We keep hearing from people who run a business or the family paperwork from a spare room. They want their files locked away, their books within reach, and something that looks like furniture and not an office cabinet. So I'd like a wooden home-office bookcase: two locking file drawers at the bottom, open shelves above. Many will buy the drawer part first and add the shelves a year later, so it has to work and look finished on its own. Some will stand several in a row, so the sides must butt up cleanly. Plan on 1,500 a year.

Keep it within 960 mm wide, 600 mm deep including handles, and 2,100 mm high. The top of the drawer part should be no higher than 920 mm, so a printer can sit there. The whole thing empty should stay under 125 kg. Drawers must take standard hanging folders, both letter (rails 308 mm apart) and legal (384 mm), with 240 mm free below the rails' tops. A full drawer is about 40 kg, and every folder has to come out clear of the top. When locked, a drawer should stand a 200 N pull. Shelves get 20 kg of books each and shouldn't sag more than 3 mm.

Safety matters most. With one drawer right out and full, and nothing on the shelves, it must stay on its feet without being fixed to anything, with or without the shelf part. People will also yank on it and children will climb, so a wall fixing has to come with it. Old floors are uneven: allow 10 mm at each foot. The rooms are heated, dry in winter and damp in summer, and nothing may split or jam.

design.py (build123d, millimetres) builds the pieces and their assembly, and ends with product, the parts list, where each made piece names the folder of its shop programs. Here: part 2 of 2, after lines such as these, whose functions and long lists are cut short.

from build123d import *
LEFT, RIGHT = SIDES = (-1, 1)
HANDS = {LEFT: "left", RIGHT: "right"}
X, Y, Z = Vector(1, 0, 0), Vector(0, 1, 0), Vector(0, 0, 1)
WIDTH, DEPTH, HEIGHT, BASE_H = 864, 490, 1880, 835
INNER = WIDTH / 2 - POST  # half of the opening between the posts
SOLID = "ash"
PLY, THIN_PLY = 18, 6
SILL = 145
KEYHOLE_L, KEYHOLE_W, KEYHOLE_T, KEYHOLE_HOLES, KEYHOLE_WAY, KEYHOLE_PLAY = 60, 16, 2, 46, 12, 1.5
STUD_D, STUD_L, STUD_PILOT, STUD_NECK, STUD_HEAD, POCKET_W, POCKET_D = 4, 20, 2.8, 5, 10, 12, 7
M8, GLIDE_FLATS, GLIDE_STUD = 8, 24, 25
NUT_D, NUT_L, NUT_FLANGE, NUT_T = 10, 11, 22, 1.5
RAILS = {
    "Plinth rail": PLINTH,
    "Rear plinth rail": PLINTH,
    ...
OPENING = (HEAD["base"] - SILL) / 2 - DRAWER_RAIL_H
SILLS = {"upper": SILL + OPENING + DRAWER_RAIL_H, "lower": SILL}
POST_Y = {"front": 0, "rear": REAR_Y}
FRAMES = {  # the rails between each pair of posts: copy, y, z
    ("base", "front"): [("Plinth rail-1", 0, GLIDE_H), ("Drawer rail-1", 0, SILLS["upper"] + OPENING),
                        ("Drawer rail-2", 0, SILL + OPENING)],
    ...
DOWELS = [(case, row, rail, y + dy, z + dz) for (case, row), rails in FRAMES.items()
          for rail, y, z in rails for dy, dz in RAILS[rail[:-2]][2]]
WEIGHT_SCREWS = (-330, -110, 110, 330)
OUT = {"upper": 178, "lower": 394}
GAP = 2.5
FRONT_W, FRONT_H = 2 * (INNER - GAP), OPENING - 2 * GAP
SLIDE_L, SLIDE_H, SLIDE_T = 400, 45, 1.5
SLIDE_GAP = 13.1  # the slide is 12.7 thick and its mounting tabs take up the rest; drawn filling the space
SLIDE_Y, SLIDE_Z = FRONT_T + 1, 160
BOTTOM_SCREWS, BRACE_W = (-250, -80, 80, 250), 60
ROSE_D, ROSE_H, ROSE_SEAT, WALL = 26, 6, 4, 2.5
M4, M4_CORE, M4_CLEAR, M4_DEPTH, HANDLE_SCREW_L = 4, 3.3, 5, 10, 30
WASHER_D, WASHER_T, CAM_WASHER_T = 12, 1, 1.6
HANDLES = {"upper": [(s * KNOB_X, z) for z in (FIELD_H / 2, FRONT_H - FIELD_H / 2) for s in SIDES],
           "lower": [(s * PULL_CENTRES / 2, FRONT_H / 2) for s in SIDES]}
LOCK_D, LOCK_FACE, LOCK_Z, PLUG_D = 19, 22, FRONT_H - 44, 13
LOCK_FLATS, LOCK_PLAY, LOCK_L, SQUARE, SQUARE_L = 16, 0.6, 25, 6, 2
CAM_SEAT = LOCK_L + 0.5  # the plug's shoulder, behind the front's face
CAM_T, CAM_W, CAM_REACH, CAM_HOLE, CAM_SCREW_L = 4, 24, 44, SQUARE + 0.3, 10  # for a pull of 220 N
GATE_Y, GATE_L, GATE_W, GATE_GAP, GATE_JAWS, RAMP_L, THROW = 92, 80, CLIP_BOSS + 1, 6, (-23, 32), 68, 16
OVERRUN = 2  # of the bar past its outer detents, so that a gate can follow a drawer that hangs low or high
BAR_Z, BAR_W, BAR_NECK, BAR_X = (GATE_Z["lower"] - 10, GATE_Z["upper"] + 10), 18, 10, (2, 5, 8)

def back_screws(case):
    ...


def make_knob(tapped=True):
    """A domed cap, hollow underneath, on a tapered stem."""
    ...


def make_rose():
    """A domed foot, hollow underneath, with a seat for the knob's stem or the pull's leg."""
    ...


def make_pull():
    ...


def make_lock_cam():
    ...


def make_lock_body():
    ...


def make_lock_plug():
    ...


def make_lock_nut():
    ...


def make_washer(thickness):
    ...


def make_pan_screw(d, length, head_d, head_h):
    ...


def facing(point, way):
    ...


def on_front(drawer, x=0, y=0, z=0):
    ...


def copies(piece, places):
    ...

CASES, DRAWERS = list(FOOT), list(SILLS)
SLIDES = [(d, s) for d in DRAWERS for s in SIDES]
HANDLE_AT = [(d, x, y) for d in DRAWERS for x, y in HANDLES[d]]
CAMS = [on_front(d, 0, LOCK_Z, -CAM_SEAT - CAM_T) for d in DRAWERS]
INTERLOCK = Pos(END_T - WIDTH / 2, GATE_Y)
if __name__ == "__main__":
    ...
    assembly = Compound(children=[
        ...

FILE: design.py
        *copies(make_rose(), [on_front(*at) for at in HANDLE_AT]),  # Rose
        *copies(make_knob(), [on_front("upper", x, y, ROSE_SEAT) for x, y in HANDLES["upper"]]),  # Knob
        on_front("lower", 0, FRONT_H / 2, ROSE_SEAT) * make_pull(),  # Pull-1
        *copies(make_washer(WASHER_T), [on_front(*at, -PLY) for at in HANDLE_AT]),  # Handle washer
        *copies(make_pan_screw(M4, HANDLE_SCREW_L, 8, 3.1), [on_front(*at, -PLY - WASHER_T) * Rot(180, 0, 0) for at in HANDLE_AT]),  # Handle screw
        *copies(make_lock_body(), [on_front(d, 0, LOCK_Z) for d in DRAWERS]),  # Lock body
        *copies(make_lock_plug(), [on_front(d, 0, LOCK_Z) for d in DRAWERS]),  # Lock plug
        *copies(make_lock_nut(), [on_front(d, 0, LOCK_Z, -PLY) for d in DRAWERS]),  # Lock nut
        *copies(make_lock_cam(), [at * Pos(CAM_REACH / 2, 0) for at in CAMS]),  # Lock cam
        *copies(make_washer(CAM_WASHER_T), CAMS),  # Cam washer
        *copies(make_pan_screw(M4, CAM_SCREW_L, 8, 3.1), [at * facing((0, 0, -CAM_WASHER_T), -Z) for at in CAMS]),  # Cam screw
    ])

    def nth(name, k, each=1):
        """The copies of a piece that belong to the k-th case, drawer or side."""
        return [f"{name}-{k * each + i + 1}" for i in range(each)]

    def put(names, way=Z, travel=40):
        return {"put": [names] if isinstance(names, str) else names, "from": list(way), "travel": travel}

    # A slide extends in two stages of half its length, 400 in all: middle channel on case, drawer on middle channel.
    # With both release levers rocked it comes right out; its range ends at the levers
    STAGES = ("drawer", "right middle", "left middle")

    def stage(drawer, body, side, on, after):
        return {"name": f"{drawer} {body}", "type": "slide", "on": on, "moves": f"{drawer} {body}", "axis": [0, -1, 0],
                "at": [side * (INNER - SLIDE_GAP / 2), SLIDE_Y, SILLS[drawer] + SLIDE_Z],
                "range": [-OUT[drawer] / 2, (SLIDE_L - OUT[drawer]) / 2], **({"after": after} if after else {})}

    def run(drawer, out, stages=STAGES):
        return {f"{drawer} {body}": (out - OUT[drawer]) / 2 for body in stages}

    joins, order, bodies, joints, stops = [], [], {"case": []}, [], []

    def glue(piece, *others):
        joins.extend([piece, other, "glue"] for other in others)

    # Cases: two ends, the rails between them, then top and back
    # Cases and boxes are glued up bare and sprayed before any hardware goes on; the order has no step for it
    for k, case in enumerate(CASES):
        Case = case.title()
        posts = {(row, s): f"{Case} {row} post {hand}-1" for row in POST_Y for s, hand in HANDS.items()}
        ends = []
        for i, s in enumerate(SIDES):
            panel, *rails = [f"{Case} {part}-{i + 1}" for part in ("end panel", "lower end rail", "upper end rail")]
            for piece in (panel, *rails):
                glue(piece, posts["front", s], posts["rear", s])
            glue(panel, *rails)
            steps = [put(posts["front", s]), put(rails, Y), put(panel, Y, DEPTH), put(posts["rear", s], Y)]
            housed = [f"Slide bearer-{i + n}" for n in (1, 3)] if case == "base" else nth("Shelf", 0, 2)
            glue(panel, *housed)
            dowels = [(f"Rail dowel-{2 * n + i + 1}", row, rail) for n, (c, row, rail, *_) in enumerate(DOWELS) if c == case]
            for name, row, rail in dowels:
                glue(name, rail, posts[row, s])
            for name in nth("Top dowel", 2 * k + i, 2):
                glue(name, rails[1], f"{Case} top rim-{i + 1}")
            glue(rails[1], f"{Case} top rim-{i + 1}")
            steps += [put([name for name, *_ in dowels], -s * X), put(nth("Top dowel", 2 * k + i, 2))]
            if case == "base":
                steps.append(put(housed, -s * X))
            ends.append({"group": f"{case} end {i + 1}", "steps": steps})
        top, nosing, rims, battens = f"Top panel-{k + 1}", f"Top nosing-{k + 1}", nth(f"{Case} top rim", 0, 2), nth("Top batten", k, 2)
        glue(top, nosing, *rims, *battens)
        glue(nosing, battens[0])
        glue(battens[0], "Drawer rail-1" if case == "base" else "Frieze-1")
        glue(battens[1], FRAMES[case, "rear"][1][0])
        cross = [rail for row in POST_Y for rail, *_ in FRAMES[case, row]]
        if case == "base":
            glue("Dust panel-1", "Plinth rail-1", "Rear plinth rail-1")
            glue("Base moulding-1", "Plinth rail-1", posts["front", LEFT], posts["front", RIGHT])
            inside, trim = [put("Dust panel-1", X, WIDTH)], [put("Base moulding-1", -Y)]
            joins += [[f"Glide nut-{n + 1}", post, "press"] for n, post in enumerate(posts.values())]
            hardware = [put(nth("Glide nut", 0, 4), -Z), put(nth("Glide", 0, 4), -Z),
                        put("Counterweight-1", -Z, SILL), put(nth("Weight screw", 0, len(WEIGHT_SCREWS)), Y),
                        put(nth("Strike", 0, 2), -Z), put(nth("Strike screw", 0, 4), -Z),
                        put(["Interlock guide-1", "Interlock bar-1"], X), put(nth("Guide screw", 0, 4), X)]
            for n, (_, s) in enumerate(SLIDES):
                hardware += [put(nth("Slide case channel", n) + nth("Slide middle channel", n), -s * X), put(nth("Bearer screw", n, 3), -s * X)]
        else:
            glue("Bead-1", "Frieze-1", posts["front", LEFT], posts["front", RIGHT])
            glue("Shelf-1", "Shelf edge-1")
            glue("Shelf-2", "Shelf edge-2")
            inside = [put(nth("Shelf", 0, 2), X, 60)]
            trim = [put("Bead-1", -Y), put(nth("Shelf edge", 0, 2), -Y, 60)]
            hardware = [put(nth("Keyhole plate", 0, 4), -Z), put(nth("Keyhole screw", 0, 8), -Z)]
        order += [*ends, {"group": f"{case} top", "steps": [put(top), put(rims[0], -X), put(rims[1], X), put(nosing, -Y), put(battens, -Z)]},
                  {"group": case, "steps": [put(f"@{case} end 1"), put(cross, X), *inside, put(f"@{case} end 2", X, 60), *trim,
                                            put(f"@{case} top"), *hardware, put(f"{Case} back-1", Y),
                                            put(nth("Back screw", k, len(back_screws(case))), Y),
                                            put(nth(f"{Case} strap", 0, 2), Y), put(nth("Strap screw", k, 2), Y)]}]
    order.append(put("@base"))

    # Drawers: box, front frames, hardware, and the slides that carry them
    # The interlock's bar is set up by hand to take the upper drawer, whose clip throws it back, and then down for the lower
    for k, drawer in enumerate(DRAWERS):
        front, left = f"{drawer.title()} front-1", f"{drawer.title()} drawer side left-1"
        right, back, bottom, brace = [f"{name}-{k + 1}" for name in ("Drawer side right", "Drawer back", "Drawer bottom", "Bottom brace")]
        body, nut, plug, *cam = [f"{name}-{k + 1}" for name in ("Lock body", "Lock nut", "Lock plug", "Lock cam", "Cam washer", "Cam screw")]
        held = [n + 1 for n, at in enumerate(HANDLE_AT) if at[0] == drawer]
        if drawer == "upper":
            frames, handles = [nth("Long moulding", 0, 4), nth("Short moulding", 0, 4), ["False rail-1"]], nth("Knob", 0, 4)
            free = run("lower", 0)  # the interlock frees it once the lower drawer is shut
        else:
            frames, handles = [nth("Long moulding", 2, 2), nth("Tall moulding", 0, 2)], ["Pull-1"]
            free = {}
        glue(front, left, right, *sum(frames, []))
        glue(back, left, right)
        glue(bottom, brace, front)
        joins += [[rail, wall, "rests"] for rail in nth("File rail", k, 2) for wall in (left, right)]
        joins += [[bar, rail, "rests"] for bar in nth("Cross bar", k, 2) for rail in nth("File rail", k, 2)]
        steps = [put(back), put(left, -X), put(right, X), put(front, Z, FRONT_H), put(bottom, Y, DEPTH), put(brace, -Z),
                 put(nth("Bottom screw", k, len(BOTTOM_SCREWS)), -Z), *[put(strips, -Y) for strips in frames],
                 put([body, plug], -Y), *[put(name, Y) for name in (nut, *cam)],
                 put([f"Rose-{n}" for n in held], -Y), put(handles, -Y),
                 *[put([f"Handle {part}-{n}" for n in held], Y) for part in ("washer", "screw")],
                 put(nth("Side clip", k), -X), put(nth("Fitting screw", k, 2), -X), put(nth("File rail", k, 2)), put(nth("Cross bar", k, 2))]
        for i, s in enumerate(SIDES):
            n = 2 * k + i
            steps += [put(nth("Slide drawer channel", n) + nth("Slide release lever", n) + nth("Side pad", n), s * X),
                      put(nth("Channel screw", n, 3) + nth("Pad screw", n, 2), s * X)]
        bodies[f"{drawer} lock"] = [plug, *cam]
        bodies[f"{drawer} drawer"] = [name for step in steps for name in step["put"] if name not in (plug, *cam)]
        order += [{"group": f"{drawer} drawer", "steps": steps}, put(f"@{drawer} drawer", -Y, DEPTH)]
        for hand, channel in zip(HANDS.values(), nth("Slide middle channel", k, 2)):
            bodies[f"{drawer} {hand} middle"] = [channel]
        joints += [stage(drawer, "right middle", RIGHT, "case", free),
                   stage(drawer, "drawer", RIGHT, f"{drawer} right middle", free),
                   stage(drawer, "left middle", LEFT, "case", free | run(drawer, SLIDE_L / 2, STAGES[:2])),
                   # The key, which is not drawn, turns the plug; the lock's own wafers hold it and its lug stops it
                   {"name": f"{drawer} key", "type": "hinge", "on": f"{drawer} drawer", "moves": f"{drawer} lock",
                    "at": list(on_front(drawer, 0, LOCK_Z).position), "axis": [0, -1, 0], "range": [0, 90],
                    "after": run(drawer, 0), "holds_by": [plug, body]}]
        for name, n, parts in (("left middle", 2 * k + 1, ["case channel"] * 2), ("right middle", 2 * k + 2, ["case channel"] * 2),
                               ("drawer", 2 * k + 2, ["drawer channel", "release lever"])):
            stops += [{"joint": f"{drawer} {name}", "at": (out - OUT[drawer]) / 2, "between": [f"Slide middle channel-{n}", f"Slide {part}-{n}"]}
                      for out, part in zip((0, SLIDE_L), parts)]
    bodies["interlock"] = ["Interlock bar-1"]
    joints.append({"name": "interlock", "type": "slide", "on": "case", "moves": "interlock", "axis": [0, 0, 1], "range": [-OVERRUN, 2 * THROW + OVERRUN],
                   "at": list((INTERLOCK * Pos(BAR_X[1], 0, sum(BAR_Z) / 2)).position), "holds_by": ["Interlock bar-1", "Interlock guide-1"]})
    # At the buyer's home, once the holes for the studs are drilled
    order += [put(nth("Hutch stud", 0, 4)), {"put": ["@hutch"], "path": [[0, -KEYHOLE_WAY, 0], [0, 0, 40]]}, put(nth("Tie plate", 0, 2), Y), put(nth("Tie screw", 0, 4), Y)]

    def made(material, finish, *names):
        return {name: {"folder": name.lower().replace(" ", "_"), "material": material, "finish": finish} for name in names}

    def bought(name, *names, **more):
        return {piece: {"bought": name, **more} for piece in names}

    DARK, AMBER = "#26221f paint", "#9a521a paint"  # stain and matt lacquer, on solids and oak veneer
    PEWTER = "#857f76 nickel"  # aged pewter plating
    SLIDE = "heavy-duty lateral-file slide 45 x 400, steel 1.5, full extension, hold-in detent, drawers to 900 wide, 68 kg a pair"
    ANTI_TIP = "anti-tip interlock for two drawers: lock bar with cams in its guide, three-position detent"
    product = {
        "name": "Lateral file base with open hutch",
        "yearly": 1500,
        "pieces": {
            **made(SOLID, DARK, *[f"{case} {row} post {hand}" for case in ("Base", "Hutch") for row in POST_Y for hand in HANDS.values()],
                   "Base upper end rail", "Hutch lower end rail", "Hutch upper end rail", *RAILS,
                   "Slide bearer", "Base moulding", "Bead", "Shelf edge", "Top nosing", "Base top rim", "Hutch top rim", "Top batten",
                   "Long moulding", "Short moulding", "Tall moulding", "False rail"),
            **made("plywood", DARK, "Base lower end rail", "Base end panel", "Hutch end panel", "Dust panel", "Shelf", "Top panel",
                   "Base back", "Hutch back", "Upper front", "Lower front"),
            **made("plywood", AMBER, "Upper drawer side left", "Lower drawer side left", "Drawer side right", "Drawer back", "Drawer bottom"),
            **made(SOLID, AMBER, "Bottom brace"),
            **made("structural steel S355", "black paint", "File rail", "Cross bar"),
            **made("mild steel S235", "black paint", "Counterweight"),
            **made("mild steel S235", PEWTER, "Pull"),
            **made("zinc", PEWTER, "Knob", "Rose"),
            **made("structural steel S355", "zinc steel", "Lock cam"),
            **made("steel DC01", "zinc steel", "Strike", "Tie plate"),
            **bought(SLIDE, "Slide case channel", "Slide middle channel", "Slide drawer channel", material="steel", finish="blackened steel", grams=220),
            **bought(SLIDE, "Side pad", material="steel", finish="blackened steel"),
            **bought(SLIDE, "Slide release lever", material="acetal (POM)", finish="black plastic", flexible=True),
            **bought(ANTI_TIP, "Interlock guide", material="steel", finish="zinc steel"),
            **bought(ANTI_TIP, "Interlock bar", material="PA6-GF30", finish="black plastic"),
            **bought("drawer clip of the anti-tip interlock, boss 22 x 12", "Side clip", material="acetal (POM)", finish="black plastic"),
            **bought("cam lock 19 x 25, quarter turn", "Lock body", material="zinc", finish="nickel",
                     threads=[{"male": True, "d": LOCK_D, "pitch": 1, "from": [0, 0, -4], "to": [0, 0, -LOCK_L]}]),
            **bought("cam lock 19 x 25, quarter turn", "Lock plug", material="zinc", finish="nickel",
                     threads=[{"male": False, "d": M4, "pitch": 0.7, "from": [0, 0, -CAM_SEAT - SQUARE_L], "to": [0, 0, 8 - CAM_SEAT - SQUARE_L]}]),
            **bought("lock nut M19 x 1", "Lock nut", material="steel", finish="zinc steel",
                     threads=[{"male": False, "d": LOCK_D, "pitch": 1, "from": [0, 0, 0], "to": [0, 0, -4]}]),
            **bought("fluted dowel 8 x 30", "Rail dowel", "Top dowel", material="beech", finish="beech"),
            **bought("levelling glide M8 x 25, hexagon foot 24", "Glide", material="steel", finish="blackened steel",
                     threads=[{"male": True, "d": M8, "pitch": 1.25, "from": [0, 0, -NUT_T], "to": [0, 0, GLIDE_STUD - NUT_T]}]),
            **bought("four-prong T-nut M8 x 11", "Glide nut", material="steel", finish="blackened steel",
                     threads=[{"male": False, "d": M8, "pitch": 1.25, "from": [0, 0, -NUT_T], "to": [0, 0, NUT_L]}]),
            **bought("keyhole plate 60 x 16 x 2", "Keyhole plate", material="steel", finish="zinc steel"),
            **bought("keyhole stud, shoulder 5 x 2.2, wood thread 4 x 20", "Hutch stud", material="steel", finish="zinc steel",
                     threads=[{"male": True, "d": STUD_D, "pitch": -1.8, "from": [0, 0, 0], "to": [0, 0, -STUD_L]}]),
            **bought("anti-tip wall strap 25 x 60, webbing with eyelets, 900 N, with wall screw", "Base strap", material="PA6", finish="black plastic"),
            **bought("anti-tip wall strap 25 x 150, webbing with eyelets, 900 N, with wall screw", "Hutch strap", material="PA6", finish="black plastic"),
            **bought("WOOD 3.5x20", "Back screw", "Bottom screw", "Keyhole screw"),
            **bought("TAPPING 3.5x13", "Strike screw", "Channel screw", "Pad screw", "Fitting screw", "Guide screw", finish="blackened steel"),
            **bought("TAPPING 3.5x19", "Tie screw", "Bearer screw", finish="blackened steel"),
            **bought("TAPPING 4.8x25", "Strap screw"),
            **bought("ISO7045 M4x30", "Handle screw"),
            **bought("ISO7045 M4x10", "Cam screw"),
            **bought("ISO10642 M6x30", "Weight screw"),
            **bought("large washer DIN 9021 M4, 4.3 x 12 x 1", "Handle washer", material="steel", finish="zinc steel"),
            **bought("heavy washer DIN 7349 M4, 4.3 x 12 x 1.6", "Cam washer", material="steel", finish="zinc steel"),
        },
        "bodies": bodies, "joins": joins, "joints": joints, "stops": stops, "order": order,
        "followers": [{"joint": "interlock", "between": ["Interlock bar-1", *nth("Side clip", 0, 2)], "pushed": True}],
        "carries": [{"on": [name], "newtons": 250} for name in ("Top panel-1", "Shelf-1", "Shelf-2")]
                   + [{"on": nth("File rail", k, 2), "newtons": 440} for k in range(len(DRAWERS))],
        "spec": {"size": [WIDTH, None, HEIGHT],
                 "loads": [{"on": name, "newtons": 220, "way": [0, -1, 0]} for name in ("Pull-1", "Knob-1")]
                          + [{"on": "Lock cam-1", "newtons": 220, "way": [0, 1, 0], "at": list((CAMS[0] * Pos(OPENING - GAP - LOCK_Z, 0)).position)}]},
        "show": [{"move": run("upper", 0) | run("lower", 0), "seconds": 1.4},
                 {"move": {"upper key": 90, "lower key": 90}, "seconds": 0.6},
                 {"move": {"upper key": 0, "lower key": 0}, "seconds": 0.6},
                 {"move": run("upper", SLIDE_L), "seconds": 1.2},
                 {"move": run("upper", 0), "seconds": 1},
                 {"move": run("lower", SLIDE_L), "seconds": 1.2},
                 {"move": run("upper", OUT["upper"]), "seconds": 0.6}],
    }
